A company that runs robotics workshops in schools needs a pair of walking legs: a biped without torso or covers, driven by six servos, three in each leg. Pupils program it to shift its weight, step forwards and step backwards on a classroom table. The company owns the machines, carries them between schools and repairs them itself. It therefore wants few kinds of spare part, and repairs that a trainer can do with hand tools.

Pupils will drive the joints against obstacles and against each other. A stalled servo must not bend the structure. The trainer must be able to cut the drives with one finger, and a broken wire must not defeat that stop.

The company's bench controller and battery stay on the table. Their cable carries ground, supply and a half-duplex serial data line, and ends in a three-pole MR30 plug. The rooms are dry and heated.

| Target or limit | Value |
|---|---|
| Volume | 500 sets a year |
| Size standing straight, to fit the carrying case | at most 120 long, 180 wide, 230 mm high |
| Mass without payload | at most 0.80 kg |
| Payload on top | 0.15 kg |
| Step length | at least 40 mm |
| Floor | hard, level within 1° |
| Duty | lessons of 30 minutes |
| Supply | 7.4 V nominal, 10 A fuse in the pack |
| Stop | one finger, on the robot; fails safe |
| Exchange of any servo | at most 30 minutes, hand tools |
| Cost of parts and assembly | at most €260 a set |
| Tooling for all pieces together | at most €3,000 |

The designer's answer:

**What one foot must carry**

I plan for 0.69 kg of robot and 0.15 kg of payload: 0.84 × 9.81 = 8.2 N. In a step, all of it stands on one foot. The weight must stay over that sole, so the sole's edges limit the static torque at ankle and knee. The second load case is a servo stalled against an obstacle.

**Which three joints**

| Choice | Taken | Alternative | Why it loses |
|---|---|---|---|
| Axes | hip pitch, knee pitch, ankle roll | hip pitch, ankle pitch, ankle roll | At a 32.3 mm body offset, a stiff 120 mm leg shortens 4.4 mm; a 55 mm thigh shortens 10.5 mm. That shortening helps bring the weight over the foot |
| Sideways lean | ankle roll | hip roll | the sole tilts with the leg and stands on its edge |
| Joint support | servo with a disc at each end | output at one end only | see below |
| Thigh | two equal forks back to back | one special link | one more spare to stock |

Without ankle pitch, a sole is level only when the knee undoes the hip's angle. The robot can't squat straight down. I accept that with three joints a leg.

**Getting the weight over one foot**

The legs stand 70 mm apart, so the weight starts 35 mm inside the standing ankle. The other foot rolls onto its outer edge and pushes the body over. Each sole reaches 19 mm inside its ankle axis and 46 mm outside.

With the standing thigh at 36° and the pushing thigh at 15°, the body leans 19°. This takes nearly 39° of the pushing ankle's 40°. With the centre of mass, without payload, estimated 62 mm above the ankle axis, the weight lies 35 cos 19° − 62 sin 19° = 13 mm inside the axis, 6 mm within the sole. From straight legs the full 40° leaves only about 3 mm, so the gait bends the standing leg first.

The ankle stops at 40° because the case's corner then passes about 1 mm below the knee's holder.

Both hips at 25° give a step of 2 × 55 × sin 25° = 46 mm.

**Torque at each joint**

| Joint | Worst static case | Torque |
|---|---|---|
| Ankle | weight at the sole's outer edge, 8.2 N × 46 mm | 0.38 N m |
| Knee | shin upright, weight at the toe, 8.2 N × 60 mm | 0.49 N m |
| Hip | raised leg, 0.25 kg taken at 120 mm, plus pelvis and payload, 0.35 kg at 20 mm | 0.36 N m |

A brushed servo can hold about a third of its stall torque through a lesson, so I need 3 × 0.49 = 1.5 N m. The SCS15 bus servo stalls at 1.62 N m on 7.4 V, which allows 0.54 N m. It has 275:1 metal gears and turns 390° a second. One type serves all six joints.

Its case is double-ended. The weight 35 mm to one side bends hip and knee with 8.2 × 0.035 = 0.29 N m. Carried on discs 50 mm apart, that is a couple of about 6 N. Carried only by the 8 mm of shaft seated in the case, it would be at least 36 N. The idler disc runs on an MR85ZZ bearing that floats 0.4 mm each way, so the fork's width puts no thrust on the servo.

**Brackets that survive a stall**

Only the horn drives a fork, so half its back carries the full 1.62 N m in torsion. Where the clamped screws end, beside the dowel hole, 17.9 mm of width remains: 3 × 1620 / (17.9 × 2²) = 68 MPa shear, or 118 MPa equivalent. 5052-H32 yields at about 190 MPa. In 1.5 mm sheet the figure would be 209 MPa, so forks are 2 mm thick.

The sheet parts weigh roughly 0.24 kg. In steel of the same thickness they would add about 0.45 kg and break the mass limit. Moulded links or stamped brackets need a tool for each shape, and the €3,000 doesn't stretch to that. Laser cutting and bending needs only simple jigs and a forming mandrel.

| Piece | Count | Material | Process |
|---|---|---|---|
| Fork | 6 | 5052-H32, 2 mm | laser, two bends, dowel holes in a jig |
| Servo holder | 4 | 5052-H32, 2 mm | the same |
| Ankle cradle | 2 | 5052-H32, 1.5 mm | laser, two bends, flange holes drilled afterwards |
| Foot | 2 | 5052-H32, 2 mm | laser, drill, countersink |
| Pelvis | 1 | 5052-H32, 2 mm | laser, formed over a mandrel, drill |
| Bus board | 1 | FR4, 1.6 mm | etched, routed, soldered |

Every bend has an inside radius of one thickness. All aluminium is anodised after forming.

One fork shape serves six places, one holder four, and one foot plate both sides. That helps the cost and keeps the spares box small.

**Keeping the legs straight**

M3 screws in two 3.4 mm holes would let bolted forks twist 0.4 / 7 rad, over 3°. So each sheet carries one 2 mm dowel that enters a 2.1 mm hole in the other. That leaves 0.05 / 7 rad, 0.4° each way.

**Power, stop and leads**

Six stalled servos draw 6 × 1.5 = 9 A, below the pack's 10 A fuse. One chain per leg would put 4.5 A through plugs rated at 3 A. Each leg therefore has two feeds: one for the hip, one for knee and ankle. The second reaches 3 A at stall, with nothing to spare. On a full pack's 8.4 V that holds only with 0.33 Ω in pack, cable, fuses and contacts, which has to be measured; with less, the stall current must be limited. Each feed has a 3 A fuse.

The board is screwed on top of a ramp bent from the pelvis floor, between the hips. A rocker on the roof holds a MOSFET on. Pressing it, pulling its plug or breaking a core cuts all drives.

The knee's lead is tied on the hip and knee axes, where motion twists it but hardly changes its length. The ankle's lead has a curl of slack. The 70 mm leg spacing leaves about 2 mm between the two legs' ties at the hips.

**Assembly and exchange of a servo**

Foot, shin and thigh are built as units and joined on the bench, where a driver reaches the inner screws. The finished leg sits on two dowels under the pelvis. Four screws go in from the open front and are driven through holes in the roof into clinch nuts. To change a servo, the trainer takes the board off its ramp, unplugs the leg, removes those four screws and works on the bench. Screws have locking patches.

**Check against the brief**

| Target | Verdict |
|---|---|
| 500 a year | not shown; sheet work with jigs and one mandrel suits it, but the hours per set have to be worked out |
| Size | met: 105 × 162 × 205 mm, over soles and stop rocker, within 120 × 180 × 230 mm |
| Mass 0.80 kg | met: 0.69 kg, estimated |
| Payload 0.15 kg | met for static torque, 0.49 of 1.62 N m at stall; holding it and walking to be tested |
| Step 40 mm | met by geometry: 46 mm, either way; walking to be tested |
| Floor within 1° | to be tested; about 6 mm of sole in hand, 3 mm from straight legs |
| 30-minute lessons | to be tested; the knee's static worst case is 0.49 of 0.54 N m, itself a rule of thumb, so motor heat must be measured |
| Survives a stall | met for a single stall by calculation: 118 MPa in the fork's back, 134 MPa on 8.4 V, against 190 MPa; repeated stalls at the dowel hole and the screwed joints to be tested |
| Supply | met on 7.4 V: 9 A at stall, under 10 A; open on 8.4 V: 10.2 A before line losses, to be settled by measuring the resistance of pack, cable, fuses and contacts, and by limiting the stall current if more than 10 A remains. The MR30 plug fits the board's inlet |
| Stop | met for one finger, a loose plug or a broken core; missed for a shorted MOSFET or two stop cores crushed together, either of which leaves the drives live. Before release, a switch with forced-opening contacts, rated for 10 A DC like its plug and cores, must break the supply itself in place of rocker and MOSFET, with the two cores kept apart; to be worked out are its type, its place in the pelvis, which is 22 mm high inside and has 30 mm free above its roof, the room for its plug on the board, and the ways of its cores; the model still has the rocker and MOSFET, and lacks the separated cores |
| Servo exchange | to be tested |
| Cost and tooling | not costed, quotes needed before release; served by shared brackets and sheet work |

Trade-offs I keep:

- There are no brakes, so only gear friction holds the robot up when stopped; whether it can bear the knee's 0.49 N m is to be measured.
- The inner edge of the sole gives little margin. The soles are 32 mm apart, so there is room to widen them if walking tests ask for it.
- The holder's holes are 4.2 mm, to take clinch nuts at the hips. At the shins, the 5.7 mm screw heads bear on a ring only 0.75 mm wide. This stays open: the pressure from preload has to be worked out, and washers added if the sheet can't bear it.

design.py (build123d, millimetres) builds the pieces and their assembly, and ends with product, the parts list, where each made piece names the folder of its shop programs. Its other words: bodies: what moves as one, the first standing still; joins: how the copies of a body hold; joints: a tree, each at 0 in the pose drawn; cables: drawn only; order: each copy with the way it comes from, and how far; show: about six seconds of the product at work; carries: the load of its use; yearly: how many are made in a year; spec: the ratings, loads, sizes and flows of such a product; drives: what moves each axis; tools: tool points with their payload; balances: it walks, flies, swims or balances. Part 1 of 2:

FILE: design.py
"""Six-servo biped legs: hip pitch, knee pitch and ankle roll in each leg. The toes point to -x, the left leg is at -y."""

import math
from collections import defaultdict

from build123d import *


LEAN = 22  # brings the weight over one foot
STRIDE = 25  # of each hip, with both soles down
PUSH_HIPS, PUSH_LEAN = (15, 36), 19  # pushing and standing leg, once the weight lies within the standing sole
POSE = {"left": {"hip": 61, "knee": -47, "ankle": 6}, "right": {"hip": -23, "knee": 19, "ankle": LEAN}}
TRAVEL = {"hip": 100, "knee": 100, "ankle": 40}  # each way from straight
LEG_SPACING = 70
STALL, SPEED = 1.62, 390  # N m and degrees a second at 7.4 V, after the servo's 275:1 gears
LASTING = round(STALL / 3, 2)
PAYLOAD = 0.15  # kg on the pelvis

# Servo: z is its output axis, x runs along the case
SERVO_L, SERVO_W, SERVO_H = 40, 20, 39  # SERVO_H lies between the two mounting faces
SERVO_NOSE = 10  # from the axis to the near end
SERVO_MID = SERVO_L / 2 - SERVO_NOSE
SERVO_CORNER, SERVO_EDGE, GEAR_COVER_EDGE = 1.5, 0.6, 1.2  # the edges lead the case into its bracket
SEAMS, SEAM_W = (7.5, -9.5), 0.3
BOSS_D, BOSS_H = 12, 0.75
NECK_D = 8
JOURNAL_D, JOURNAL_L, JOURNAL_PLAY = 6, 8, 0.04
SPLINE_TEETH, SPLINE_D, SPLINE_ROOT, SPLINE_PLAY = 25, 5.9, 5.3, 0.05
SOCKET_X, SOCKET_Z, SOCKET_DEPTH = 2, -13, 5.5
MOUNT_X = 20  # from the axis to the middle of the holder's screws
MOUNT_SQUARE = 15
CASE_THREAD, CASE_THREAD_DEPTH = 2, 7
CENTRE_THREAD, CENTRE_THREAD_DEPTH = 3, 7

# The hole group that forks, holders and pelvis share with the horn
GROUP_BORE, GROUP_CIRCLE = 8, 14
CASE_HOLE, SMALL_HOLE, BOLT_HOLE = 2.4, 2.9, 3.4  # ISO 273 medium for M2, M2.5 and M3
GROUP_HOLE = 3.2  # ISO 273 fine for M3
# Where two sheets are bolted together, each carries one dowel and has a hole for the other's
DOWEL_D, DOWEL_L, DOWEL_EDGE, DOWEL_SEAT, DOWEL_HOLE = 2, 4, 0.2, 1.98, 2.1  # ISO 2338 m6
FORK_DOWEL, HOLDER_DOWEL = (GROUP_CIRCLE / 2, 0), (0, GROUP_CIRCLE / 2)
CLINCH_D, CLINCH_H, CLINCH_HOLE, CLINCH_SHANK = 6.3, 1.5, 4.2, 0.9  # self-clinching nut M3

# Brackets; every bend has an inside radius of one thickness
SHEET, BRACKET_W = 2, 20  # a fork's web carries the whole stall torque in torsion
DISC_SPAN, FORK_PLAY = 50, 0.4  # over horn and idler as the fork slides on; the idler then follows its screws outward
CASE_PLAY = 0.3  # the gear cover lies on one arm of holder or cradle; the other is drawn before its screws spring it in
FORK_SPAN, FORK_REACH = DISC_SPAN + FORK_PLAY + 2 * SHEET, 27.5  # over the arms; from the back to the pivot
HOLDER_SPAN, HOLDER_REACH = SERVO_H + CASE_PLAY + 2 * SHEET, 17.5
HOLDER_BACK = MOUNT_X + HOLDER_REACH
HOLDER_CORNER = 1
CRADLE_T, CRADLE_L, CRADLE_H, CRADLE_CORNER, CRADLE_RELIEF = 1.5, 42, 10, 1, 6.5
CRADLE_SPAN = SERVO_H + CASE_PLAY + 2 * CRADLE_T
CRADLE_GAP = 3  # under the servo, for the foot's nuts
THIGH, SHIN = 2 * FORK_REACH, HOLDER_BACK + FORK_REACH

# Pelvis: a channel that opens to the front
PELVIS_L, PELVIS_DEPTH, PELVIS_H, PELVIS_CORNER = 100, 44, 26, 4
PELVIS_FRONT = 11  # ahead of the hip axis
PELVIS_BACK = PELVIS_DEPTH - PELVIS_FRONT
# Spare holes for a controller, sensors and the tie of the supply cable: (behind the hip axis, to each side)
ROOF_HOLES = ((-6, 21), (0, 13), (22, 21), (22, 28))
FLOOR_HOLES = ((22, 28),)
# The ramp for the bus board is slit from the floor and bent down between the hips; RAMP_X lies behind the hip axis
RAMP_X, RAMP_L, RAMP_W, RAMP_ANGLE, RAMP_CORNER, RAMP_SLIT = 2, 12.5, 21, 25, 1, 2
RAMP_ROOT = RAMP_X + 2 * SHEET * math.tan(math.radians(RAMP_ANGLE / 2))  # where its bend begins
RAMP_NUTS, RAMP_NUT_PITCH = 7.5, 10  # down the ramp; across it

# Stop switch: a KCD11 rocker snapped into the roof, behind the right hip
STOP_AT, STOP_WINDOW, STOP_WINDOW_CORNER = (18, 40), (13.6, 8.6), 0.3
STOP_BEZEL, STOP_BODY, STOP_ROCKER = (15, 10.5, 1.5), (10.6, 8.4, 10), (10.5, 7, 3.5)
STOP_LEAF, STOP_LEAF_W, STOP_BARB = 0.7, 4, 0.4
STOP_LUG, STOP_LUG_PITCH = (0.5, 2.8, 5), 5

# Foot; its inner edge lies 3 mm beyond where the other foot can push the weight
FOOT_L, FOOT_W, FOOT_CORNER = 105, 65, 8
FOOT_TOE, FOOT_OUT = 60, 13.5  # toe ahead of the leg; middle of the plate outside the ankle axis
FOOT_HOLE, FOOT_HOLE_X, FOOT_HOLE_ROWS = 15, (-45, -20, 30), 30
FOOT_SCREW_X, FOOT_SCREW_Y = 10, 30  # pitches
ANKLE_H = SHEET + CRADLE_T + CRADLE_GAP + SERVO_W / 2

# Horn and idler disc, which come with the servo
DISC_D, DISC_T, DISC_THREAD = 20, 2.5, 3
LEAD_IN, HUB_FILLET = 0.3, 0.4
DISC_FACE = FORK_SPAN / 2 - SHEET
HORN_HUB_D, HORN_H = 9, 4.5
HORN_FLOOR, HORN_HOLE = 1, 3.2
IDLER_HUB_D, IDLER_H, IDLER_HOLE = 10.5, 3.5, 7
BEARING_BORE, BEARING_D, BEARING_W, BEARING_LANDS = 5, 8, 2.5, (6, 7.2)  # MR85ZZ
BEARING_SEAT = BEARING_D - 0.01  # N7, as tight as the thin ring bears
BEARING_EDGE, SHIELD_SINK = 0.15, 0.2
BEARING_Z = DISC_FACE - IDLER_H
GAP = 0.1  # where a piece stops short, so that its neighbour bears
# The horn locates the fork; the idler's bearing floats on the stub by the fork's play each way
STUB_SHOULDER, STUB_END = BEARING_Z - FORK_PLAY, BEARING_Z + BEARING_W + FORK_PLAY
SHAFT_END = DISC_FACE - HORN_FLOOR

# Screws and nuts: (thread, length, head across, head high). Every screw is bought with a nylon locking patch
DISC_SCREW = (3, 5, 5.6, 2.4)  # ISO 7045
CASE_SCREW = (2, 6, 3.5, 1)  # JCIS 10-70 type 3; the low head passes under the discs
CENTRE_SCREW = (3, 6, 5.6, 2.4)  # ISO 7045
BRACKET_SCREW = (3, 8, 5.7, 1.65)  # ISO 7380
FOOT_SCREW = (2.5, 6, 5.6, 1.55)  # ISO 10642
BRACKET_KEY, FOOT_KEY, KEY_DEPTH = 2, 1.5, 1
BRACKET_NUT, FOOT_NUT, NUT_EDGE = (3, 5.5, 2.4), (2.5, 5, 2), 0.5  # ISO 4032: (thread, across flats, high)

# Plugs and sockets: Molex Mini-SPOX 5264, 5267 and 5268; three ways for the bus, two for the stop
PIN_PITCH, PIN_D, PIN_HOLE = 2.5, 0.7, 0.85
PLUG_END, PLUG_T, PLUG_L = 1.75, 3.3, 7.5  # an end lies so far beyond the last pin
LIP_T, LIP_H, CRIMP_D, CRIMP_DEPTH = 4.5, 1, 1.7, 3
SHROUD_END, SHROUD_T = 2.45, 4.9
SHROUD_BACK, SHROUD_MOUTH = 1.3, 6.6  # of a lying socket, from its pins
UPRIGHT_H, UPRIGHT_OFFSET = 6, 0.65  # of a standing socket: its height, and its middle beside its pins
RIB_W, RIB_H, PLUG_GRIP = 1, 0.4, 0.04
WIRE_D, WIRE_LAY, WIRE_FAN = 1.4, 16, 9  # one core; the length of a twist; the untwisted length at a plug
TIE_D, TIE_ARCH, TIE_BEND = 0.5, 6.5, 3

# The leads' ways, in their links' frames with y outward
THROUGH_PELVIS = ((-13.8, 14, 38.5), (-11.5, 17.5, 43.5), (-7, 27, 45.5), (-2, 39, 44.5), (3.5, 49, 43), (10, 56, 40), (15.5, 57, 33))
BEHIND_HIP = {"left": ((19.5, 54.5, 26.5), (20.5, 52, 19), (19, 48, 11.5), (17, 42, 6.5), (17.5, 34.5, 5), (17.5, 27, 3.5)),
              "right": ((17, 53, 26.5), (16.5, 45, 19), (16, 36, 10), (17.5, 27, 4))}
BETWEEN_HIPS = {"left": ((-3.5, 3.8, 19), (2, 2.6, 12.5)), "right": ((-4, 3.5, 19), (0.5, 2.5, 12))}  # a slack bow
DOWN_THIGH = ((0, -31.7, 3), (0, -31.7, -4), (-0.5, -31.6, -11), (-2, -30, -19), (0, -29.5, -28), (2, -30, -38), (4, -31.6, -46), (3.5, -31.6, -51.5), (-1, -31.6, -55.5))
# At the knee, loop and curls are dressed to hang under the sweep of the thigh's fork; the left loop mirrors the right
ROUND_KNEE = ((-8, -32.6, -3), (-13, -32.3, -9), (-15, -29.5, -15), (-16.5, -23.5, -16.5), (-19, -17.5, -13), (-19.5, -14, -7), (-16.5, -13, -2.7))
BEHIND_KNEE = ((16, -13, -3.2), (18.5, -12.5, -8), (18, -11.5, -13.5), (18, -10.5, -21))
CURL, CURL_Y, CURL_RISE = {"left": (24.5, -23.5, 6), "right": (26, -24, 6.5)}, -9.5, 6  # x, z and radius of the ankle's slack
PAST_FORK = ((17.5, -15.5, -25), (16.5, -15, -32), (15.5, -14.5, -38))
OVER_ANKLE = ((13, 0.5, 17),)
TO_STOP = ((11, 19, 46.5), (17, 29, 48.5))

# Bus board: x rises along the ramp. Its wings lie in front of the hips, its nose under the inlet, its tongue on the ramp
BOARD_T, BOARD_CORNER = 1.6, 1
BOARD_DOWN = 21  # from the top of the ramp to the board's origin
BOARD_FRONT, BOARD_REAR, BOARD_L = -8, 6, 38
BOARD_NOSE, BOARD_NOSE_W, BOARD_TONGUE = -11, 17, 31
BOARD_SCREWS, BOARD_SCREW_HOLE = BOARD_DOWN - RAMP_NUTS, 3.2
HIP_SOCKET_X, HIP_SOCKET_Y = -6.3, 13.7  # its pins
KNEE_SOCKET_X, KNEE_SOCKET_Y = 5.3, 5.5  # its middle, underneath
STOP_SOCKET_AT = (26.5, 0)  # its pins
INLET_X = 1  # its pins
INLET_W, INLET_T, INLET_BACK, INLET_MOUTH = 11.5, 5.2, 4.2, 13.2  # Amass MR30PW-M; back and mouth lie ahead of the pins
INLET_PITCH, INLET_PIN_D, INLET_HOLE = 3.5, 1.5, 1.9
ANCHOR_AHEAD, ANCHOR_PITCH, ANCHOR_PIN, ANCHOR_HOLE, ANCHOR_BLADE = 10, 13, 0.8, 1, 2  # its two fixing legs
INLET_KEY, INLET_WALL, INLET_DEPTH, INLET_CONTACT, PIN_TAIL = 1.2, 0.7, 6, 2, 1

UP = (Align.CENTER, Align.CENTER, Align.MIN)
DOWN = (Align.CENTER, Align.CENTER, Align.MAX)


def ring(start=0):
    """The four screw places of a hole group."""
    turns = [math.radians(start + 90 * k) for k in range(4)]
    return [(GROUP_CIRCLE / 2 * math.cos(a), GROUP_CIRCLE / 2 * math.sin(a)) for a in turns]


def grid(dx, dy, x=0, y=0):
    """The corners of a rectangle about (x, y)."""
    return [(x + i * dx / 2, y + k * dy / 2) for i in (-1, 1) for k in (-1, 1)]


# Screw places on the servo's faces
ROUND_ARM_SCREWS = [(MOUNT_X + x, y) for x, y in ring(-90)[:3]]  # the hole by the horn stays empty
SQUARE_ARM_SCREWS = grid(MOUNT_SQUARE, MOUNT_SQUARE, MOUNT_X)
CRADLE_PITCH = SERVO_L - SERVO_W + MOUNT_SQUARE
CORNER_SCREWS = grid(CRADLE_PITCH, MOUNT_SQUARE, SERVO_MID)
CASE_HOLES = {1: ROUND_ARM_SCREWS + CORNER_SCREWS, -1: sorted({*SQUARE_ARM_SCREWS, *CORNER_SCREWS})}
CRADLE_SCREW_Z = CRADLE_T + CRADLE_GAP + (SERVO_W - MOUNT_SQUARE) / 2
# One foot plate serves both sides, so it has the cradle's holes twice
FOOT_SCREWS = [p for side in (-1, 1) for p in grid(FOOT_SCREW_X, FOOT_SCREW_Y, 0, side * (FOOT_OUT - SERVO_MID))]
PELVIS_GROUPS = (-LEG_SPACING / 2, 0, LEG_SPACING / 2)
SIDES = {"left": -1, "right": 1}

# Places on the pelvis, which lies on its back wall: the floor's underside at each hip, and the ramp's top with x up its slope
HIP_SEATS = {side: Plane((-PELVIS_H / 2, out * LEG_SPACING / 2, PELVIS_BACK), x_dir=(0, 0, out), z_dir=(1, 0, 0)) for side, out in SIDES.items()}
RAMP = Plane((SHEET - PELVIS_H / 2, 0, PELVIS_BACK - RAMP_X), x_dir=(0, 0, -1), z_dir=(1, 0, 0)).location * Rot(0, -RAMP_ANGLE, 0)
RAMP_HOLES = [(-RAMP_NUTS, out * RAMP_NUT_PITCH / 2) for out in SIDES.values()]

# Places of the board's connectors, each on the middle of its pins
BOARD_TOP = Pos(0, 0, BOARD_T)
INLET = BOARD_TOP * Pos(INLET_X, 0, 0)
HIP_SOCKETS = {side: BOARD_TOP * Pos(HIP_SOCKET_X, out * HIP_SOCKET_Y, 0) for side, out in SIDES.items()}
KNEE_SOCKETS = {side: Pos(KNEE_SOCKET_X + out * UPRIGHT_OFFSET, out * KNEE_SOCKET_Y, 0) * Rot(180, 0, 0) * Rot(0, 0, 90 + 90 * out) for side, out in SIDES.items()}
STOP_SOCKET = BOARD_TOP * Pos(*STOP_SOCKET_AT, 0) * Rot(0, 0, 90)


def hole_group(start=0, hole=GROUP_HOLE):
    with BuildSketch() as group:
        Circle(GROUP_BORE / 2)
        with Locations(*ring(start)):
            Circle(hole / 2)
    return group.sketch


def bolt_group(hole, dowel):
    """What is cut from a sheet on z = 0 that is bolted to another: four holes, its dowel's seat, and opposite that the hole for the other's dowel."""
    with BuildPart() as group:
        with Locations(*ring(45)):
            Cylinder(hole / 2, SHEET, align=UP)
        for way, d in ((1, DOWEL_SEAT), (-1, DOWEL_HOLE)):
            with Locations((way * dowel[0], way * dowel[1])):
                Cylinder(d / 2, SHEET, align=UP)
                Cone(d / 2 + LEAD_IN, d / 2, LEAD_IN, align=UP)
    return group.part


def u_section(span, height, thickness):
    """A bent U that stands on z = 0."""
    with BuildSketch(Plane.XZ) as section:
        with Locations((0, height)):
            RectangleRounded(span, 2 * height, 2 * thickness)
            RectangleRounded(span - 2 * thickness, 2 * (height - thickness), thickness, mode=Mode.SUBTRACT)
        Rectangle(span, height, align=(Align.CENTER, Align.MIN), mode=Mode.INTERSECT)
    return section.sketch


def arm_outline(width, height, corner):
    """An arm of a U seen along x, with its two free corners rounded."""
    with BuildSketch(Plane.YZ) as outline:
        if corner < width / 2:
            RectangleRounded(width, 2 * height, corner)
        else:
            SlotOverall(2 * height, width, rotation=90)
    return outline.sketch


def spline_points(play=0):
    """Tips and roots of the spline's teeth, in turn."""
    radii = ((SPLINE_D + play) / 2, (SPLINE_ROOT + play) / 2)
    step = math.pi / SPLINE_TEETH
    return [(radii[k % 2] * math.cos(k * step), radii[k % 2] * math.sin(k * step)) for k in range(2 * SPLINE_TEETH)]


def pin_row(ways):
    """From the first pin to the last."""
    return (ways - 1) * PIN_PITCH


def plug_section(ways=3, grip=0):
    """The plug's body with its two keying ribs."""
    with BuildSketch() as section:
        Rectangle(pin_row(ways) + 2 * PLUG_END + grip, PLUG_T + grip)
        with Locations((0, PLUG_T / 2)), GridLocations(pin_row(ways), 0, 2, 1):
            Rectangle(RIB_W, 2 * RIB_H)
    return section.sketch


def make_fork():
    height = FORK_REACH + BRACKET_W / 2
    with BuildPart() as fork:
        extrude(u_section(FORK_SPAN, height, SHEET), BRACKET_W / 2, both=True)
        extrude(arm_outline(BRACKET_W, height, BRACKET_W / 2), FORK_SPAN, both=True, mode=Mode.INTERSECT)
        with BuildSketch(Plane.YZ), Locations((0, FORK_REACH)):
            add(hole_group())
        extrude(amount=FORK_SPAN, both=True, mode=Mode.SUBTRACT)
        add(bolt_group(BOLT_HOLE, FORK_DOWEL), mode=Mode.SUBTRACT)
    return fork.part


def make_holder():
    """Grips a hip or knee servo: the round arm (+x) on its horn side, the square arm on its idler side."""
    height = HOLDER_REACH + BRACKET_W / 2
    with BuildPart() as outline:
        extrude(arm_outline(BRACKET_W, height, BRACKET_W / 2), HOLDER_SPAN, dir=(1, 0, 0))
        extrude(arm_outline(BRACKET_W, height, HOLDER_CORNER), HOLDER_SPAN, dir=(-1, 0, 0))
    with BuildPart() as holder:
        extrude(u_section(HOLDER_SPAN, height, SHEET), BRACKET_W / 2, both=True)
        add(outline.part, mode=Mode.INTERSECT)
        with BuildSketch(Plane.YZ), Locations((0, HOLDER_REACH)):
            add(hole_group(0, CASE_HOLE))
        extrude(amount=HOLDER_SPAN, mode=Mode.SUBTRACT)
        with BuildSketch(Plane.YZ), Locations((0, HOLDER_REACH)):
            Circle(GROUP_BORE / 2)
            with GridLocations(MOUNT_SQUARE, MOUNT_SQUARE, 2, 2):
                Circle(CASE_HOLE / 2)
        extrude(amount=-HOLDER_SPAN, mode=Mode.SUBTRACT)
        add(bolt_group(CLINCH_HOLE, HOLDER_DOWEL), mode=Mode.SUBTRACT)  # at the hips its holes take clinch nuts
    return holder.part


def make_cradle():
    """Carries the ankle servo on the foot; the ankle axis lies over y = -SERVO_MID."""
    with BuildPart() as cradle:
        extrude(u_section(CRADLE_SPAN, CRADLE_H, CRADLE_T), CRADLE_L / 2, both=True)
        extrude(arm_outline(CRADLE_L, CRADLE_H, CRADLE_CORNER), CRADLE_SPAN, both=True, mode=Mode.INTERSECT)
        with BuildSketch(Plane.YZ):
            with Locations((-SERVO_MID, ANKLE_H - SHEET)):
                Circle(CRADLE_RELIEF)  # clears the servo's bosses
            with Locations((-CRADLE_PITCH / 2, CRADLE_SCREW_Z), (CRADLE_PITCH / 2, CRADLE_SCREW_Z)):
                Circle(CASE_HOLE / 2)
        extrude(amount=CRADLE_SPAN, both=True, mode=Mode.SUBTRACT)
        with Locations(*grid(FOOT_SCREW_X, FOOT_SCREW_Y)):
            Hole(SMALL_HOLE / 2)
    return cradle.part


def ramp():
    """The bent strip, from the floor's side of its bend to its tip."""
    half = math.radians(RAMP_ANGLE / 2)
    back = Vector(math.cos(2 * half), -math.sin(2 * half)) * (RAMP_ROOT - RAMP_X + SHEET)
    under = Vector(-math.sin(2 * half), -math.cos(2 * half)) * SHEET
    crease = (-SHEET * math.tan(half), -SHEET)
    with BuildPart() as strip:
        with BuildSketch(Plane.XZ) as section:
            Polygon((-RAMP_L, 0), (-RAMP_L, -SHEET), crease, back + under, back, (0, 0), align=None)
            fillet(section.vertices().sort_by_distance((0, 0))[0], 2 * SHEET)
            fillet(section.vertices().sort_by_distance(crease)[0], SHEET)
        extrude(amount=RAMP_W / 2, both=True)
        fillet(strip.edges().filter_by(Axis.Z).group_by(Axis.X)[0], RAMP_CORNER)
        with Locations(*RAMP_HOLES):
            Hole(CLINCH_HOLE / 2)
    return strip.part


def make_pelvis():
    """Lies on its back wall: the roof at +x, the floor at -x, the front at +z."""
    slits = PELVIS_BACK - RAMP_ROOT - RAMP_SLIT / 2
    with BuildPart() as pelvis:
        extrude(u_section(PELVIS_H, PELVIS_DEPTH, SHEET), PELVIS_L / 2, both=True)
        # The notch in the floor, with a relief beside each end of the ramp's bend
        with BuildSketch(Plane.YZ), Locations((0, slits)):
            Rectangle(RAMP_W + 2 * RAMP_SLIT, PELVIS_DEPTH, align=(Align.CENTER, Align.MIN))
            with GridLocations(RAMP_W + RAMP_SLIT, 0, 2, 1):
                Circle(RAMP_SLIT / 2)
        extrude(amount=-PELVIS_H, mode=Mode.SUBTRACT)
        fillet(pelvis.edges().filter_by(Axis.X).group_by(Axis.Z)[-1], PELVIS_CORNER)
        with Locations(RAMP):
            add(ramp())
        with Locations(*HIP_SEATS.values()):
            add(bolt_group(BOLT_HOLE, FORK_DOWEL), mode=Mode.SUBTRACT)
        # A driver with a 3 mm shank passes through the roof's hole groups to the hips' screws
        with BuildSketch(Plane.YZ):
            with Locations(*[(y, PELVIS_BACK) for y in PELVIS_GROUPS]):
                add(hole_group(45))
            with Locations((STOP_AT[1], PELVIS_BACK - STOP_AT[0])):
                RectangleRounded(*STOP_WINDOW, STOP_WINDOW_CORNER, rotation=90)
        extrude(amount=PELVIS_H, mode=Mode.SUBTRACT)
        for way, spare in ((1, ROOF_HOLES), (-1, FLOOR_HOLES)):
            with BuildSketch(Plane.YZ), Locations(*[(side * y, PELVIS_BACK - x) for x, y in spare for side in (-1, 1)]):
                Circle(SMALL_HOLE / 2)
            extrude(amount=way * PELVIS_H, mode=Mode.SUBTRACT)
        with BuildSketch(), Locations(*[(0, y) for y in PELVIS_GROUPS]):
            add(hole_group(45))
        extrude(amount=SHEET, mode=Mode.SUBTRACT)
    return pelvis.part


def make_foot():
    with BuildPart() as foot:
        with BuildSketch():
            with Locations((FOOT_L / 2 - FOOT_TOE, 0)):
                RectangleRounded(FOOT_L, FOOT_W, FOOT_CORNER)
            with Locations(*[(x, side * FOOT_HOLE_ROWS / 2) for x in FOOT_HOLE_X for side in (-1, 1)]):
                Circle(FOOT_HOLE / 2, mode=Mode.SUBTRACT)
        extrude(amount=SHEET)
        with Locations(Plane.XY.rotated((180, 0, 0))), Locations(*FOOT_SCREWS):
            CounterSinkHole(SMALL_HOLE / 2, FOOT_SCREW[2] / 2, SHEET, 90)  # ISO 10642 M2.5, flush with the sole
    return foot.part


def disc(hub_d, height):
    """What horn and idler share: the fork's face on z = 0 with a lead-in on its rim, the hub up."""
    with BuildPart() as blank:
        Cylinder(DISC_D / 2, DISC_T, align=UP)
        chamfer(blank.edges().sort_by(Axis.Z)[0], LEAD_IN)
        Cylinder(hub_d / 2, height, align=UP)
        fillet(blank.edges().filter_by(GeomType.CIRCLE).group_by(Axis.Z)[-2].sort_by(SortBy.RADIUS)[0], HUB_FILLET)
        chamfer(blank.edges().sort_by(Axis.Z)[-1], LEAD_IN)
        with Locations(*ring()):
            Hole(DISC_THREAD / 2)
    return blank.part


def make_horn():
    with BuildPart() as horn:
        add(disc(HORN_HUB_D, HORN_H))
        Hole(HORN_HOLE / 2)
        with BuildSketch(Plane.XY.offset(HORN_FLOOR)):
            Polygon(*spline_points(SPLINE_PLAY), align=None)
        extrude(amount=HORN_H, mode=Mode.SUBTRACT)  # the 25T spline, toothed down to the floor
        with Locations((0, 0, HORN_H)):
            Cone(SPLINE_ROOT / 2, SPLINE_D / 2 + GAP, (SPLINE_D - SPLINE_ROOT) / 2 + GAP, align=DOWN, mode=Mode.SUBTRACT)
    return horn.part


def make_idler():
    with BuildPart() as idler:
        add(disc(IDLER_HUB_D, IDLER_H))
        with Locations((0, 0, IDLER_H)):
            CounterBoreHole(IDLER_HOLE / 2, BEARING_SEAT / 2, BEARING_W)  # seat for the MR85ZZ
            Cone(BEARING_SEAT / 2, BEARING_SEAT / 2 + LEAD_IN, LEAD_IN, align=DOWN, mode=Mode.SUBTRACT)
    return idler.part


def bearing_ring(inside, outside):
    with BuildPart() as race:
        Cylinder(outside / 2, BEARING_W, align=UP)
        Hole(inside / 2)
    return race.part


def make_bearing_inner():
    return bearing_ring(BEARING_BORE, BEARING_LANDS[0])


def make_bearing_outer():
    """With its shields, which lie below the faces of the rings."""
    with BuildPart() as outer:
        add(bearing_ring(BEARING_LANDS[0] + GAP, BEARING_D))
        chamfer(outer.edges().filter_by(GeomType.CIRCLE).group_by(SortBy.RADIUS)[-1], BEARING_EDGE)
        with Locations((0, 0, 0), (0, 0, BEARING_W)):
            Cylinder(BEARING_LANDS[1] / 2, 2 * SHIELD_SINK, mode=Mode.SUBTRACT)
    return outer.part


def socket_plane(flank):
    """The floor of the socket in one flank (1 or -1) of the servo, z outward."""
    return Plane((SOCKET_X, flank * (SERVO_W / 2 - SOCKET_DEPTH), SOCKET_Z), x_dir=(-flank, 0, 0), z_dir=(0, flank, 0))


def make_servo_case():
    face = SERVO_H / 2
    with BuildPart() as case:
        with BuildSketch(), Locations((SERVO_MID, 0)):
            RectangleRounded(SERVO_L, SERVO_W, SERVO_CORNER)
        extrude(amount=face, both=True)
        chamfer(case.edges().group_by(Axis.Z)[0], SERVO_EDGE)
        chamfer(case.edges().group_by(Axis.Z)[-1], GEAR_COVER_EDGE)
        # Seams between gear cover, middle case and bottom cover
        with BuildSketch(*[Plane.XY.offset(z) for z in SEAMS]), Locations((SERVO_MID, 0)):
            Rectangle(SERVO_L, SERVO_W)
            RectangleRounded(SERVO_L - 2 * SEAM_W, SERVO_W - 2 * SEAM_W, SERVO_CORNER - SEAM_W, mode=Mode.SUBTRACT)
        extrude(amount=SEAM_W, mode=Mode.SUBTRACT)
        Cylinder(BOSS_D / 2, SERVO_H + 2 * BOSS_H)
        # The rear stub steps down to the bearing's inner ring and bore
        for d, end in ((NECK_D, STUB_SHOULDER - LEAD_IN), (BEARING_LANDS[0], STUB_SHOULDER), (BEARING_BORE, STUB_END)):
            Cylinder(d / 2, end, align=DOWN)
        chamfer(case.edges().sort_by(Axis.Z)[0], LEAD_IN)
        with Locations((0, 0, -STUB_END)):
            Cylinder(CENTRE_THREAD / 2, CENTRE_THREAD_DEPTH, align=UP, mode=Mode.SUBTRACT)
        with Locations((0, 0, face + BOSS_H)):
            Cylinder((JOURNAL_D + JOURNAL_PLAY) / 2, JOURNAL_L, align=DOWN, mode=Mode.SUBTRACT)
        with Locations(*[(x, y, way * face) for way, holes in CASE_HOLES.items() for x, y in holes]):
            Cylinder(CASE_THREAD / 2, 2 * CASE_THREAD_DEPTH, mode=Mode.SUBTRACT)
        with BuildSketch(socket_plane(1), socket_plane(-1)):
            add(plug_section())
        extrude(amount=SOCKET_DEPTH, mode=Mode.SUBTRACT)
    return case.part


def make_servo_output():
    top = SERVO_H / 2 + BOSS_H
    with BuildPart() as output:
        with Locations((0, 0, top)):
            Cylinder(JOURNAL_D / 2, JOURNAL_L, align=DOWN)
        with BuildSketch(Plane.XY.offset(top)):
            Polygon(*spline_points(), align=None)
        extrude(amount=SHAFT_END - top)
        with Locations((0, 0, SHAFT_END)):
            Cylinder(CENTRE_THREAD / 2, CENTRE_THREAD_DEPTH, align=DOWN, mode=Mode.SUBTRACT)
    return output.part


def headed(d, length, head_d, head_h, rim, crown):
    """A screw with a domed head; rim and crown are shares of the head's height and diameter."""
    tip = 0.12 * d
    with BuildPart() as screw:
        with BuildSketch(Plane.XZ):
            with BuildLine():
                top, edge = (crown * head_d / 2, head_h), (head_d / 2, rim * head_h)
                Polyline(top, (0, head_h), (0, -length), (d / 2 - tip, -length), (d / 2, tip - length), (d / 2, 0), (head_d / 2, 0), edge)
                RadiusArc(top, edge, head_d / 2)
            make_face()
        revolve(axis=Axis.Z)
    return screw.part


def pan_screw(d, length, head_d, head_h):
    with BuildPart() as screw:
        add(headed(d, length, head_d, head_h, 0.45, 0.58))
        with BuildSketch(Plane.XZ.shift_origin((0, 0, head_h)), Plane.YZ.shift_origin((0, 0, head_h))):
            Polygon((-0.55 * d, 0), (-0.15 * d, -0.75 * head_h), (0.15 * d, -0.75 * head_h), (0.55 * d, 0), align=None)
        extrude(amount=0.12 * d, both=True, mode=Mode.SUBTRACT)
    return screw.part


def make_disc_screw():
    return pan_screw(*DISC_SCREW)


def make_case_screw():
    return pan_screw(*CASE_SCREW)


def make_centre_screw():
    return pan_screw(*CENTRE_SCREW)


def make_bracket_screw():
    with BuildPart() as screw:
        add(headed(*BRACKET_SCREW, 0.2, 0.42))
        with BuildSketch(Plane.XY.offset(BRACKET_SCREW[3])):
            RegularPolygon(BRACKET_KEY / 2, 6, major_radius=False)
        extrude(amount=-KEY_DEPTH, mode=Mode.SUBTRACT)
    return screw.part


def make_foot_screw():
    d, length, head_d, head_h = FOOT_SCREW
    with BuildPart() as screw:
        Cylinder(d / 2, length, align=DOWN)
        chamfer(screw.edges().sort_by(Axis.Z)[0], 0.1 * d)
        Cone(d / 2, head_d / 2, head_h, align=DOWN)
        with BuildSketch():
            RegularPolygon(FOOT_KEY / 2, 6, major_radius=False)
        extrude(amount=-KEY_DEPTH, mode=Mode.SUBTRACT)
    return screw.part


def hex_nut(d, flats, height):
    with BuildPart() as nut:
        Cylinder(flats / 2 + NUT_EDGE, height, align=UP)
        chamfer(nut.edges().filter_by(GeomType.CIRCLE), NUT_EDGE)
        with BuildSketch():
            RegularPolygon(flats / 2, 6, major_radius=False)
        extrude(amount=height, mode=Mode.INTERSECT)
        Hole(d / 2)
    return nut.part


def make_bracket_nut():
    return hex_nut(*BRACKET_NUT)


def make_foot_nut():
    return hex_nut(*FOOT_NUT)


def make_clinch_nut():
    with BuildPart() as nut:
        Cylinder(CLINCH_D / 2, CLINCH_H, align=UP)
        Cylinder(CLINCH_HOLE / 2, CLINCH_SHANK, align=DOWN)
        Hole(BRACKET_SCREW[0] / 2)
    return nut.part


def make_dowel():
    with BuildPart() as dowel:
        Cylinder(DOWEL_D / 2, DOWEL_L, align=UP)
        chamfer(dowel.edges().filter_by(GeomType.CIRCLE), DOWEL_EDGE)
    return dowel.part


def plug(ways):
    """Its nose on z = 0; the wires leave at the top."""
    with BuildPart() as body:
        extrude(plug_section(ways, PLUG_GRIP), PLUG_L)
        chamfer(body.edges().group_by(Axis.Z)[0].filter_by(Axis.Y).filter_by(lambda e: e.length > RIB_W), LEAD_IN)
        with Locations((0, 0, PLUG_L)):
            Box(pin_row(ways) + 2 * SHROUD_END, LIP_T, LIP_H, align=DOWN)  # the lip that fingers pull on
            with GridLocations(PIN_PITCH, 0, ways, 1):
                Hole(CRIMP_D / 2, CRIMP_DEPTH)
    return body.part


def make_plug():
    return plug(3)


def make_stop_plug():
    return plug(2)


# The floor of a socket's room, z outward: one lies on the board with its mouth toward x, the other stands on it
LYING_FLOOR = Plane((SHROUD_MOUTH - SOCKET_DEPTH, 0, SHROUD_T / 2), x_dir=(0, 1, 0), z_dir=(1, 0, 0))
UPRIGHT_FLOOR = Plane((UPRIGHT_OFFSET, 0, UPRIGHT_H - SOCKET_DEPTH), x_dir=(0, -1, 0), z_dir=(0, 0, 1))


def board_socket(ways, back, front, height, floor):
    """Stands on z = 0, with its pins in a row along y."""
    with BuildPart() as socket:
        with Locations((back, 0, 0)):
            Box(front - back, pin_row(ways) + 2 * SHROUD_END, height, align=(Align.MIN, Align.CENTER, Align.MIN))
        with GridLocations(0, PIN_PITCH, 1, ways):
            Cylinder(PIN_D / 2, BOARD_T + PIN_TAIL, align=DOWN)
        with BuildSketch(floor):
            add(plug_section(ways))
        extrude(amount=SOCKET_DEPTH, mode=Mode.SUBTRACT)
    return socket.part


def make_leg_socket():
    return board_socket(3, -SHROUD_BACK, SHROUD_MOUTH, SHROUD_T, LYING_FLOOR)


def make_knee_socket():
    return board_socket(3, UPRIGHT_OFFSET - SHROUD_T / 2, UPRIGHT_OFFSET + SHROUD_T / 2, UPRIGHT_H, UPRIGHT_FLOOR)


def make_stop_socket():
    return board_socket(2, -SHROUD_BACK, SHROUD_MOUTH, SHROUD_T, LYING_FLOOR)


def make_inlet():
    """Ground, data and supply from the controller; two cut corners key it, and two legs take the plugging force."""
    with BuildPart() as inlet:
        with BuildSketch(Plane.YZ.offset(-INLET_MOUTH)) as shell:
            Rectangle(INLET_W, INLET_T, align=(Align.CENTER, Align.MIN))
            chamfer(shell.vertices().group_by(Axis.X)[0], INLET_KEY)
        extrude(amount=INLET_MOUTH - INLET_BACK)
        with Locations((-ANCHOR_AHEAD, 0, 0)):
            Box(ANCHOR_BLADE, ANCHOR_PITCH + ANCHOR_PIN / 2, INLET_T / 2, align=UP)
            with GridLocations(0, ANCHOR_PITCH, 1, 2):
                Cylinder(ANCHOR_PIN / 2, BOARD_T + PIN_TAIL, align=DOWN)
        with BuildSketch(Plane.YZ.offset(-INLET_MOUTH)), Locations((0, INLET_T / 2)):
            SlotOverall(INLET_W - 2 * INLET_WALL, INLET_T - 2 * INLET_WALL)
            with GridLocations(INLET_PITCH, 0, 3, 1):
                Circle(INLET_CONTACT / 2, mode=Mode.SUBTRACT)
        extrude(amount=INLET_DEPTH, mode=Mode.SUBTRACT)
        # Each contact leaves the back and turns down through the board
        with GridLocations(0, INLET_PITCH, 1, 3):
            with Locations((0, 0, -BOARD_T - PIN_TAIL)):
                Cylinder(INLET_PIN_D / 2, BOARD_T + PIN_TAIL + (INLET_T + INLET_PIN_D) / 2, align=UP)
            with Locations((-INLET_BACK / 2, 0, INLET_T / 2)):
                Box(INLET_BACK, INLET_PIN_D - LEAD_IN, INLET_PIN_D - LEAD_IN)
    return inlet.part


def board_corners():
    """Round the board's outline, anticlockwise from the nose."""
    half = [(BOARD_NOSE, BOARD_NOSE_W), (BOARD_FRONT, BOARD_NOSE_W), (BOARD_FRONT, BOARD_L), (BOARD_REAR, BOARD_L), (BOARD_REAR, RAMP_W), (BOARD_TONGUE, RAMP_W)]
    return [(x, -width / 2) for x, width in half] + [(x, width / 2) for x, width in reversed(half)]


def board_outline():
    with BuildSketch() as outline:
        Polygon(*board_corners(), align=None)
        fillet(outline.vertices(), BOARD_CORNER)
    return outline.sketch


def make_board():
    pins = [(place, 3, PIN_PITCH, PIN_HOLE) for place in (*HIP_SOCKETS.values(), *KNEE_SOCKETS.values())]
    pins += [(STOP_SOCKET, 2, PIN_PITCH, PIN_HOLE), (INLET, 3, INLET_PITCH, INLET_HOLE), (INLET * Pos(-ANCHOR_AHEAD, 0, 0), 2, ANCHOR_PITCH, ANCHOR_HOLE)]
    with BuildPart() as board:
        extrude(board_outline(), BOARD_T)
        with Locations((BOARD_SCREWS, 0)), GridLocations(0, RAMP_NUT_PITCH, 1, 2):
            Hole(BOARD_SCREW_HOLE / 2)
        for place, count, pitch, hole in pins:
            with Locations(place), GridLocations(0, pitch, 1, count):
                Hole(hole / 2)
    return board.part


def make_stop_switch():
    """The panel's face on z = 0. It is on as drawn; a push on the raised end, straight down, stops the robot."""
    (length, _, depth), (rocker_l, rocker_w, rise), bezel = STOP_BODY, STOP_ROCKER, STOP_BEZEL[2]
    side, rim = length / 2, STOP_WINDOW[0] / 2 - GAP / 2
    with BuildPart() as switch:
        Box(*STOP_BEZEL, align=UP)
        chamfer(switch.edges().group_by(Axis.Z)[-1], SERVO_EDGE)
        Box(*STOP_BODY, align=DOWN)
        with BuildSketch(Plane.XZ):
            with BuildLine():
                low, high = (-rocker_l / 2, bezel + SERVO_EDGE), (rocker_l / 2 - SERVO_EDGE, bezel + rise)
                Polyline(low, (-rocker_l / 2, bezel), (rocker_l / 2, bezel), high)
                RadiusArc(high, low, rocker_l)
            make_face()
        extrude(amount=rocker_w / 2, both=True)
        # Two leaves rise from the bottom and catch under the panel
        with BuildSketch(Plane.XZ):
            Polygon((side - STOP_LEAF, -depth), (side, -depth), (rim, -2 * SHEET), (rim + STOP_BARB, -SHEET - LEAD_IN), (rim + STOP_BARB, -SHEET), (rim, -SHEET),
                    (rim, -SHEET / 2), (rim - STOP_LEAF, -SHEET / 2), (rim - STOP_LEAF, -2 * SHEET), align=None)
            mirror(about=Plane.YZ)
        extrude(amount=STOP_LEAF_W / 2, both=True)
        with Locations((0, 0, -depth)), GridLocations(STOP_LUG_PITCH, 0, 2, 1):
            Box(*STOP_LUG, align=DOWN)
    return switch.part


def make_tie():
    """Soft wire that arches over the lead, with an eye under each of two screw heads at the hip or knee."""
    foot = (GROUP_CIRCLE - DISC_SCREW[2] - TIE_D) / 2 - GAP
    with BuildPart() as tie:
        with BuildLine(Plane.XZ):
            FilletPolyline((-foot, 0), (-foot, TIE_ARCH), (foot, TIE_ARCH), (foot, 0), radius=TIE_BEND)
        with BuildSketch(), Locations((-foot, 0)):
            Circle(TIE_D / 2)
        sweep()
        with BuildSketch():
            Rectangle(GROUP_CIRCLE, TIE_D + GAP)
            Rectangle(2 * foot - TIE_D - GAP, 2 * TIE_D, mode=Mode.SUBTRACT)
            with GridLocations(GROUP_CIRCLE, 0, 2, 1):
                Circle(GROUP_HOLE / 2 + TIE_D)
                Circle(GROUP_HOLE / 2, mode=Mode.SUBTRACT)
        extrude(amount=TIE_D)
    return tie.part


# The links' frames: each has its origin on the joint that carries it, x to the rear and z up when the leg is straight
def leg_frames(side):
    angle = POSE[side]
    thigh = Pos(0, SIDES[side] * LEG_SPACING / 2, 0) * Rot(0, angle["hip"], 0)
    shin = thigh * Pos(0, 0, -THIGH) * Rot(0, angle["knee"], 0)
    foot = shin * Pos(0, 0, -SHIN) * Rot(angle["ankle"], 0, 0)
    return {f"{side} thigh": thigh, f"{side} shin": shin, f"{side} foot": foot}


STANCE = Pos(0, 0, ANKLE_H) * leg_frames("right")["right foot"].inverse()
LINKS = {"pelvis": STANCE} | {name: STANCE * frame for side in SIDES for name, frame in leg_frames(side).items()}
FLIP = Rot(180, 0, 0)

copies, joins, joints, drives, order, plugs = defaultdict(list), [], [], [], [], {}


def put(piece, link, place):
    """Notes one more copy on a link, and gives its name."""
    copies[piece].append((link, place))
    return f"{piece}-{len(copies[piece])}"


def spot(frame, point=(0, 0, 0)):
    return (frame * Pos(*point)).position


def way(frame, direction=(0, 0, 1)):
    return spot(frame, direction) - frame.position


def listed(vector):
    return [round(v, 4) for v in vector]


def step(names, frame, direction=(0, 0, 1), travel=15):
    return {"put": names, "from": listed(way(frame, direction)), "travel": travel}


def screws(piece, link, face, points):
    """Screws whose heads bear on a face; z of the face points out of the work."""
    return step([put(piece, link, face * Pos(*p)) for p in points], face)


def across(frame, reach):
    """Where a U lies whose back is at x = reach and whose arms straddle the frame's z."""
    return frame * Plane((reach, 0, 0), x_dir=(0, 0, 1), z_dir=(-1, 0, 0)).location


def bolted(link, face):
    """Four bracket screws through the hole groups of two sheets, and their nuts."""
    under = face * Pos(0, 0, -2 * SHEET) * FLIP * Rot(0, 0, 90)
    return [screws("Bracket screw", link, face, ring(45)), screws("Bracket nut", link, under, [(-y, -x) for x, y in ring(45)])]


def pinned(piece, link, back, dowel, nuts=False):
    """Presses a bracket's dowel in from its back, and its clinch nuts from inside; gives the group's name."""
    bracket, pin = put(piece, link, back), put("Dowel", link, back * Pos(*dowel, -SHEET))
    clinched = [put("Clinch nut", link, back * Pos(*p, SHEET)) for p in ring(45)] if nuts else []
    joins.extend([part, bracket, "press"] for part in (pin, *clinched))
    order.append({"group": f"pinned {bracket}", "steps": [{"put": [bracket]}, *[step([nut], back) for nut in clinched], step([pin], back, (0, 0, -1))]})
    return f"@pinned {bracket}"


class Axle:
    """One joint: its servo's case on one link; shaft, horn, idler and fork on the other. A turned fork has its dowel on the idler's side."""

    def __init__(self, name, case_link, case, fork_link, fork, turned=False):
        self.name, self.case_link, self.case, self.fork_link, self.fork = name, case_link, case, fork_link, fork
        self.servo = [put("Servo case", case_link, case), put("Servo output", fork_link, fork)]
        self.bracket = case * Pos(0, 0, -CASE_PLAY / 2)  # the middle of its holder or cradle
        self.fork_back = across(fork, FORK_REACH)
        self.fork_group = pinned("Fork", fork_link, self.fork_back * Rot(0, 0, 180 * turned), FORK_DOWEL)

    def fix_case(self, span, front, rear, bare):
        """The gear cover's side is screwed first; the screws in its bare corners close the case."""
        out = Pos(0, 0, span / 2)
        return [screws("Case screw", self.case_link, self.bracket * out, front),
                screws("Case screw", self.case_link, self.bracket * FLIP * out, [(x, -y) for x, y in rear]),
                screws("Case screw", self.case_link, self.case * Pos(0, 0, SERVO_H / 2), bare)]

    def into_holder(self):
        nose = [(x, y) for x, y in CORNER_SCREWS if x < 0]
        return [step(self.servo, self.case, (-1, 0, 0), 30), *self.fix_case(HOLDER_SPAN, ROUND_ARM_SCREWS, SQUARE_ARM_SCREWS, nose), *self.fit_discs()]

    def fit_discs(self):
        rear, seat = self.fork * FLIP, Pos(0, 0, BEARING_Z)
        horn = put("Horn", self.fork_link, self.fork * Pos(0, 0, DISC_FACE) * FLIP)
        idler = put("Idler", self.fork_link, rear * Pos(0, 0, DISC_FACE) * FLIP)
        rings = [put("Bearing inner ring", self.case_link, rear * seat), put("Bearing outer ring", self.fork_link, rear * seat)]
        joins.append([rings[1], idler, "press"])
        order.append({"group": f"{self.name} idler", "steps": [{"put": [idler]}, step(rings, self.fork)]})
        return [step([horn], self.fork), step([f"@{self.name} idler"], rear)]

    def fix_fork(self, tie=None):
        """The centre screws go in through the fork's bores, since their heads would bar its way. tie: the angle of the two screws that are left for a tie."""
        rear, arm = self.fork * FLIP, Pos(0, 0, FORK_SPAN / 2)
        return [screws("Disc screw", self.fork_link, self.fork * arm, ring()),
                screws("Disc screw", self.fork_link, rear * arm, ring() if tie is None else ring(tie)[1::2]),
                screws("Centre screw", self.fork_link, self.fork * Pos(0, 0, DISC_FACE), [(0, 0)]),
                screws("Centre screw", self.case_link, rear * Pos(0, 0, STUB_END), [(0, 0)])]

    def tie_lead(self, angle):
        """The idler's last two screws clamp the tie."""
        arm = self.fork * FLIP * Pos(0, 0, FORK_SPAN / 2) * Rot(0, 0, angle)
        return [step([put("Lead tie", self.fork_link, arm)], arm), screws("Disc screw", self.fork_link, arm * Pos(0, 0, TIE_D), ring()[::2])]

    def plug_in(self, key, flank):
        seat = self.case * socket_plane(flank).location
        plugs[key] = (self.case_link, seat)
        copy = put("Plug", self.case_link, seat)
        joins.append([copy, self.servo[0], "press"])
        return {"put": [copy], "path": [listed(way(seat, (0, 0, SOCKET_DEPTH + 1))), listed(way(self.case, (30, 0, 0)))]}


def build_leg(side):
    """Places one leg's copies, and lists its joints and the steps that build it."""
    out = SIDES[side]
    thigh, shin, foot = (f"{side} {link}" for link in ("thigh", "shin", "foot"))

    def pitch(link, at, toward):
        return LINKS[link] * Plane(at, x_dir=(0, 0, toward), z_dir=(0, out, 0)).location * Pos(0, 0, CASE_PLAY / 2)

    def roll(link, at, toward):
        return LINKS[link] * Plane(at, x_dir=toward, z_dir=(-1, 0, 0)).location

    hip = Axle(f"{side} hip", "pelvis", pitch("pelvis", (0, out * LEG_SPACING / 2, 0), 1), thigh, pitch(thigh, (0, 0, 0), -1))
    knee = Axle(f"{side} knee", shin, pitch(shin, (0, 0, 0), -1), thigh, pitch(thigh, (0, 0, -THIGH), 1), turned=True)
    ankle = Axle(f"{side} ankle", foot, roll(foot, (0, 0, 0), (0, out, 0)), shin, roll(shin, (0, 0, -SHIN), (0, 0, 1)), turned=side == "right")

    for kind, axle, on, moves, axis in (("hip", hip, "pelvis", thigh, (0, 1, 0)), ("knee", knee, thigh, shin, (0, 1, 0)), ("ankle", ankle, shin, foot, (1, 0, 0))):
        axis = way(LINKS[moves], axis)
        if side == "right":  # the standing leg carries the pelvis, so its joints count from the floor up
            on, moves, axis = moves, on, -axis
        joints.append({"name": axle.name, "type": "hinge", "on": on, "moves": moves, "at": listed(axle.case.position), "axis": listed(axis),
                       "range": [-TRAVEL[kind] - POSE[side][kind], TRAVEL[kind] - POSE[side][kind]]})
        drives.append({"joint": axle.name, "by": axle.servo, "rated": LASTING, "peak": STALL, "speed": SPEED, "brake": False})

    # Foot: the nuts go on before the servo covers them
    sole = LINKS[foot] * Pos(CASE_PLAY / 2, 0, -ANKLE_H)
    bed = sole * Pos(0, out * SERVO_MID, 0) * Rot(0, 0, 90 - 90 * out)
    lower, upper = ([(x, y) for x, y in CORNER_SCREWS if y * out * flank > 0] for flank in (1, -1))
    pattern = grid(FOOT_SCREW_X, FOOT_SCREW_Y)
    steps = [{"put": [put("Foot", foot, sole * Pos(0, out * FOOT_OUT, 0))]}, step([put("Cradle", foot, bed * Pos(0, 0, SHEET))], bed),
             screws("Foot screw", foot, bed * FLIP, pattern), screws("Foot nut", foot, bed * Pos(0, 0, SHEET + CRADLE_T), pattern),
             step(ankle.servo, bed), *ankle.fix_case(CRADLE_SPAN, lower, lower, upper), *ankle.fit_discs()]
    order.append({"group": foot, "steps": steps})

    # Shin: the knee's holder, dowelled and bolted across the ankle's fork
    back = across(knee.bracket, HOLDER_BACK)
    steps = [{"put": [pinned("Holder", shin, back, HOLDER_DOWEL)]}, step([ankle.fork_group], back, (0, 0, -1)), *bolted(shin, back * Pos(0, 0, SHEET)), *knee.into_holder()]
    order.append({"group": shin, "steps": steps})

    # Thigh: two forks back to back
    steps = [{"put": [hip.fork_group]}, step([knee.fork_group], knee.fork_back), *bolted(thigh, hip.fork_back * Pos(0, 0, SHEET))]
    order.append({"group": thigh, "steps": steps})

    # The leg is finished on the bench, where a straight driver reaches its inner screws
    back = across(hip.bracket, HOLDER_BACK)
    steps = [{"put": [pinned("Holder", "pelvis", back, HOLDER_DOWEL, nuts=True)]}, *hip.into_holder(),
             step([f"@{thigh}"], hip.fork, (1, 0, 0), 30), *hip.fix_fork(tie=90),
             step([f"@{shin}"], knee.fork, (-1, 0, 0), 30), *knee.fix_fork(tie=0),
             step([f"@{foot}"], ankle.fork, (-1, 0, 0), 30), *ankle.fix_fork(),
             ankle.plug_in(f"{side} ankle in", -out), knee.plug_in(f"{side} knee out", -out), knee.plug_in(f"{side} knee in", out),
             hip.plug_in(f"{side} hip in", out), *knee.tie_lead(0), *hip.tie_lead(90)]
    order.append({"group": f"{side} leg", "steps": steps})

    # Onto the pelvis: the dowels locate the leg; each screw is set in from the open front, and driven through the roof into its clinch nut
    floor = back * FLIP * Pos(0, 0, SHEET)
    path = [listed(way(floor, (0, 0, BRACKET_SCREW[1] + 1))), listed(way(STANCE, (-30, 0, 0)))]
    places = sorted(ring(45), key=lambda p: -way(floor, (*p, 0)).X)  # the rear two first
    return [step([f"@{side} leg"], back, travel=30), *[{"put": [put("Bracket screw", "pelvis", floor * Pos(*p))], "path": path} for p in places]]


CHANNEL = STANCE * Plane((PELVIS_BACK, 0, HOLDER_BACK + PELVIS_H / 2), x_dir=(0, 0, 1), z_dir=(-1, 0, 0)).location
BOARD = CHANNEL * RAMP * Pos(-BOARD_DOWN, 0, 0)
STOP = STANCE * Pos(*STOP_AT, HOLDER_BACK + PELVIS_H)


def build_pelvis():
    """The channel with its two dowels, and the board's clinch nuts under the ramp."""
    pelvis = put("Pelvis", "pelvis", CHANNEL)
    places = [("Dowel", CHANNEL * seat.location * Pos(*FORK_DOWEL, SHEET) * FLIP) for seat in HIP_SEATS.values()]
    places += [("Clinch nut", CHANNEL * RAMP * Pos(*p, -SHEET) * FLIP) for p in RAMP_HOLES]
    steps = [{"put": [pelvis]}]
    for piece, place in places:
        copy = put(piece, "pelvis", place)
        joins.append([copy, pelvis, "press"])
        steps.append(step([copy], place))
    return steps


def build_board():
    """The stop switch snaps into the roof; the bus board gets its plugs, and is screwed onto the ramp."""
    board, inlet, switch = put("Bus board", "pelvis", BOARD), put("Inlet", "pelvis", BOARD * INLET), put("Stop switch", "pelvis", STOP)
    joins.extend([[inlet, board, "solder"], [switch, "Pelvis-1", "snap"]])
    steps = [{"put": [board]}, step([inlet], BOARD)]
    outlets = [(f"{side} hip feed", "Leg socket", "Plug", place, LYING_FLOOR) for side, place in HIP_SOCKETS.items()]
    outlets += [(f"{side} knee feed", "Knee socket", "Plug", place, UPRIGHT_FLOOR) for side, place in KNEE_SOCKETS.items()]
    outlets += [("stop", "Stop socket", "Stop plug", STOP_SOCKET, LYING_FLOOR)]
    for key, socket_piece, plug_piece, place, floor in outlets:
        seat = BOARD * place * floor.location
        plugs[key] = ("pelvis", seat)
        socket, copy = put(socket_piece, "pelvis", BOARD * place), put(plug_piece, "pelvis", seat)
        joins.extend([[socket, board, "solder"], [copy, socket, "press"]])
        steps += [step([socket], BOARD * place), step([copy], seat)]
    order.append({"group": "bus board", "steps": steps})
    path = [listed(way(BOARD, (0, 0, 2 * PIN_TAIL))), listed(way(BOARD, (-45, 0, 0)))]
    return [step([switch], STOP, travel=20), {"put": ["@bus board"], "path": path}, screws("Bracket screw", "pelvis", CHANNEL * RAMP * BOARD_TOP, RAMP_HOLES)]


final_steps = [*build_pelvis(), *build_leg("left"), *build_leg("right"), *build_board()]

order += final_steps


def routes(side):
    """One leg's three leads: the plug at each end, and the points between them on their links."""
    def on(link, *points):
        link = link if link in LINKS else f"{side} {link}"
        return [(link, spot(LINKS[link], (x, SIDES[side] * y, z))) for x, y, z in points]

    x, z, radius = CURL[side]
    curl = [(x - radius * math.cos(a), CURL_Y - CURL_RISE * a / math.tau, z - radius * math.sin(a)) for a in map(math.radians, range(60, 301, 60))]
    return [(plugs[f"{side} hip feed"], on("pelvis", *THROUGH_PELVIS, *BEHIND_HIP[side]), plugs[f"{side} hip in"]),
            (plugs[f"{side} knee feed"], on("pelvis", *BETWEEN_HIPS[side]) + on("thigh", *DOWN_THIGH) + on("shin", *ROUND_KNEE), plugs[f"{side} knee in"]),
            (plugs[f"{side} knee out"], on("shin", *BEHIND_KNEE, *curl, *PAST_FORK) + on("foot", *OVER_ANKLE), plugs[f"{side} ankle in"])]


def twisted(first, between, last):
    """The three cores of a lead: side by side at each plug, twisted together in between."""
    ends = [(link, spot(seat, (0, 0, PLUG_L))) for link, seat in (first, last)]
    marks = [ends[0], *between, ends[1]]
    line = Edge.make_spline([p for _, p in marks], [way(first[1]), -way(last[1])], scale=False)
    length = line.length
    count = round(6 * length / WIRE_LAY)
    middles = [line.position_at(k / count) for k in range(count + 1)]
    heads = [line.tangent_at(k / count) for k in range(count + 1)]
    sides = [way(first[1], (1, 0, 0))]
    for head in heads[1:]:
        sides.append((sides[-1] - head * sides[-1].dot(head)).normalized())
    goal = way(last[1], (1, 0, 0))
    ease = [min(1, min(k, count - k) * length / count / WIRE_FAN) for k in range(count + 1)]
    ease = [e * e * (3 - 2 * e) for e in ease]
    twist = math.atan2(heads[-1].cross(sides[-1]).dot(goal), sides[-1].dot(goal)) + math.tau * int((length - 2 * WIRE_FAN) / WIRE_LAY)
    lay = WIRE_D / math.sqrt(3) + GAP
    cores = []
    for pin in (-1, 0, 1):
        points = []
        for k, (middle, head, side) in enumerate(zip(middles, heads, sides)):
            turn = twist * sum(e * e for e in ease[:k]) / sum(e * e for e in ease)
            flat = side * math.cos(turn) + head.cross(side) * math.sin(turn)
            wide = PIN_PITCH + (lay * math.sqrt(3) / 2 - PIN_PITCH) * ease[k]
            points.append(middle + flat * pin * wide + head.cross(flat) * lay * ease[k] * (1 - 1.5 * abs(pin)))
        ways = [heads[0], *[(b - a).normalized() for a, b in zip(points, points[2:])], heads[-1]]
        links = [min(marks, key=lambda mark: (mark[1] - middle).length)[0] for middle in middles]
        cores.append({"d": WIRE_D, "finish": "black plastic", "through": [[link, listed(p), listed(d)] for link, p, d in zip(links, points, ways)]})
    return cores


def stop_lead():
    """Two cores from the stop's plug to the lugs of its switch."""
    seat, across_robot = plugs["stop"][1], listed(way(STANCE, (0, 1, 0)))
    cores = []
    for pin in (-1, 1):
        points = [spot(seat, (-pin * PIN_PITCH / 2, 0, PLUG_L)), *[spot(STANCE, (x + pin * PIN_PITCH / 2, y, z)) for x, y, z in TO_STOP],
                  spot(STOP, (pin * STOP_LUG_PITCH / 2, -STOP_LUG[1] / 2, WIRE_D - STOP_BODY[2] - STOP_LUG[2]))]
        ways = [across_robot, *[listed((b - a).normalized()) for a, b in zip(points, points[2:])], across_robot]
        cores.append({"d": WIRE_D, "finish": "black plastic", "through": [["pelvis", listed(p), d] for p, d in zip(points, ways)]})
    return cores


def placed(piece, shape):
    return [place * shape for _, place in copies[piece]]


if __name__ == "__main__":
    assembly = Compound(children=[
        *placed("Pelvis", make_pelvis()),  # Pelvis
        *placed("Holder", make_holder()),  # Holder
        *placed("Fork", make_fork()),  # Fork
        *placed("Cradle", make_cradle()),  # Cradle
        *placed("Foot", make_foot()),  # Foot
        *placed("Horn", make_horn()),  # Horn
        *placed("Idler", make_idler()),  # Idler
        *placed("Bus board", make_board()),  # Bus board
        *placed("Servo case", make_servo_case()),  # Servo case
        *placed("Servo output", make_servo_output()),  # Servo output
        *placed("Bearing inner ring", make_bearing_inner()),  # Bearing inner ring
        *placed("Bearing outer ring", make_bearing_outer()),  # Bearing outer ring
        *placed("Disc screw", make_disc_screw()),  # Disc screw
        *placed("Case screw", make_case_screw()),  # Case screw
        *placed("Centre screw", make_centre_screw()),  # Centre screw
        *placed("Bracket screw", make_bracket_screw()),  # Bracket screw
        *placed("Foot screw", make_foot_screw()),  # Foot screw
        *placed("Bracket nut", make_bracket_nut()),  # Bracket nut
        *placed("Foot nut", make_foot_nut()),  # Foot nut
        *placed("Clinch nut", make_clinch_nut()),  # Clinch nut
        *placed("Dowel", make_dowel()),  # Dowel
        *placed("Plug", make_plug()),  # Plug
        *placed("Leg socket", make_leg_socket()),  # Leg socket
        *placed("Knee socket", make_knee_socket()),  # Knee socket
        *placed("Stop plug", make_stop_plug()),  # Stop plug
        *placed("Stop socket", make_stop_socket()),  # Stop socket
        *placed("Stop switch", make_stop_switch()),  # Stop switch
        *placed("Inlet", make_inlet()),  # Inlet
        *placed("Lead tie", make_tie()),  # Lead tie
    ])


def gait(left, right, lean, seconds, pushing=False):
    """Each knee undoes its hip and each ankle the lean, so that the soles stay level; a pushing foot rolls on until its outer edge is on the floor."""
    longer = THIGH * (math.cos(math.radians(left)) - math.cos(math.radians(right)))
    height = ANKLE_H + LEG_SPACING * math.sin(math.radians(lean)) - longer * math.cos(math.radians(lean))
    edge = FOOT_OUT + FOOT_W / 2
    tilt = math.floor(math.degrees(math.asin(height / math.hypot(edge, ANKLE_H)) - math.atan2(ANKLE_H, edge))) if pushing else 0
    goal = {"left": {"hip": left, "knee": -left, "ankle": lean + tilt}, "right": {"hip": right, "knee": -right, "ankle": lean}}
    return {"move": {f"{side} {kind}": angle - POSE[side][kind] for side in SIDES for kind, angle in goal[side].items()}, "seconds": seconds}


def set_down(ahead):
    """The left foot lands on its edge ahead (1) or behind (-1), takes half the weight, and pushes the body back over the right one."""
    on_edge = gait(ahead * PUSH_HIPS[0], -ahead * PUSH_HIPS[1], PUSH_LEAN, 0.6, pushing=True)
    return [on_edge, gait(ahead * STRIDE, -ahead * STRIDE, 0, 0.5), on_edge]


def thread(d, pitch, start, end, male=False):
    return {"male": male, "d": d, "pitch": pitch, "from": list(start), "to": list(end)}


SERVO = "serial bus servo SCS15, 6 to 8.4 V, 1.5 A stalled, 275:1 metal gears, potentiometer, double-ended"
BEARING = "ball bearing MR85ZZ 5x8x2.5"
BENT = {"material": "aluminium 5052-H32", "finish": "anodised aluminium"}
DISCS = {"material": "aluminium 6061-T6", "finish": "anodised aluminium", "grams": 2, "threads": [thread(DISC_THREAD, 0.5, (*p, 0), (*p, DISC_T)) for p in ring()]}

product = {
    "name": "Six-servo biped legs",
    "yearly": 500,
    "pieces": {
        "Pelvis": {"folder": "pelvis", **BENT},
        "Holder": {"folder": "holder", **BENT},
        "Fork": {"folder": "fork", **BENT},
        "Cradle": {"folder": "cradle", **BENT},
        "Foot": {"folder": "foot", **BENT},
        "Bus board": {"folder": "bus_board", "material": "FR4", "finish": "green plastic"},
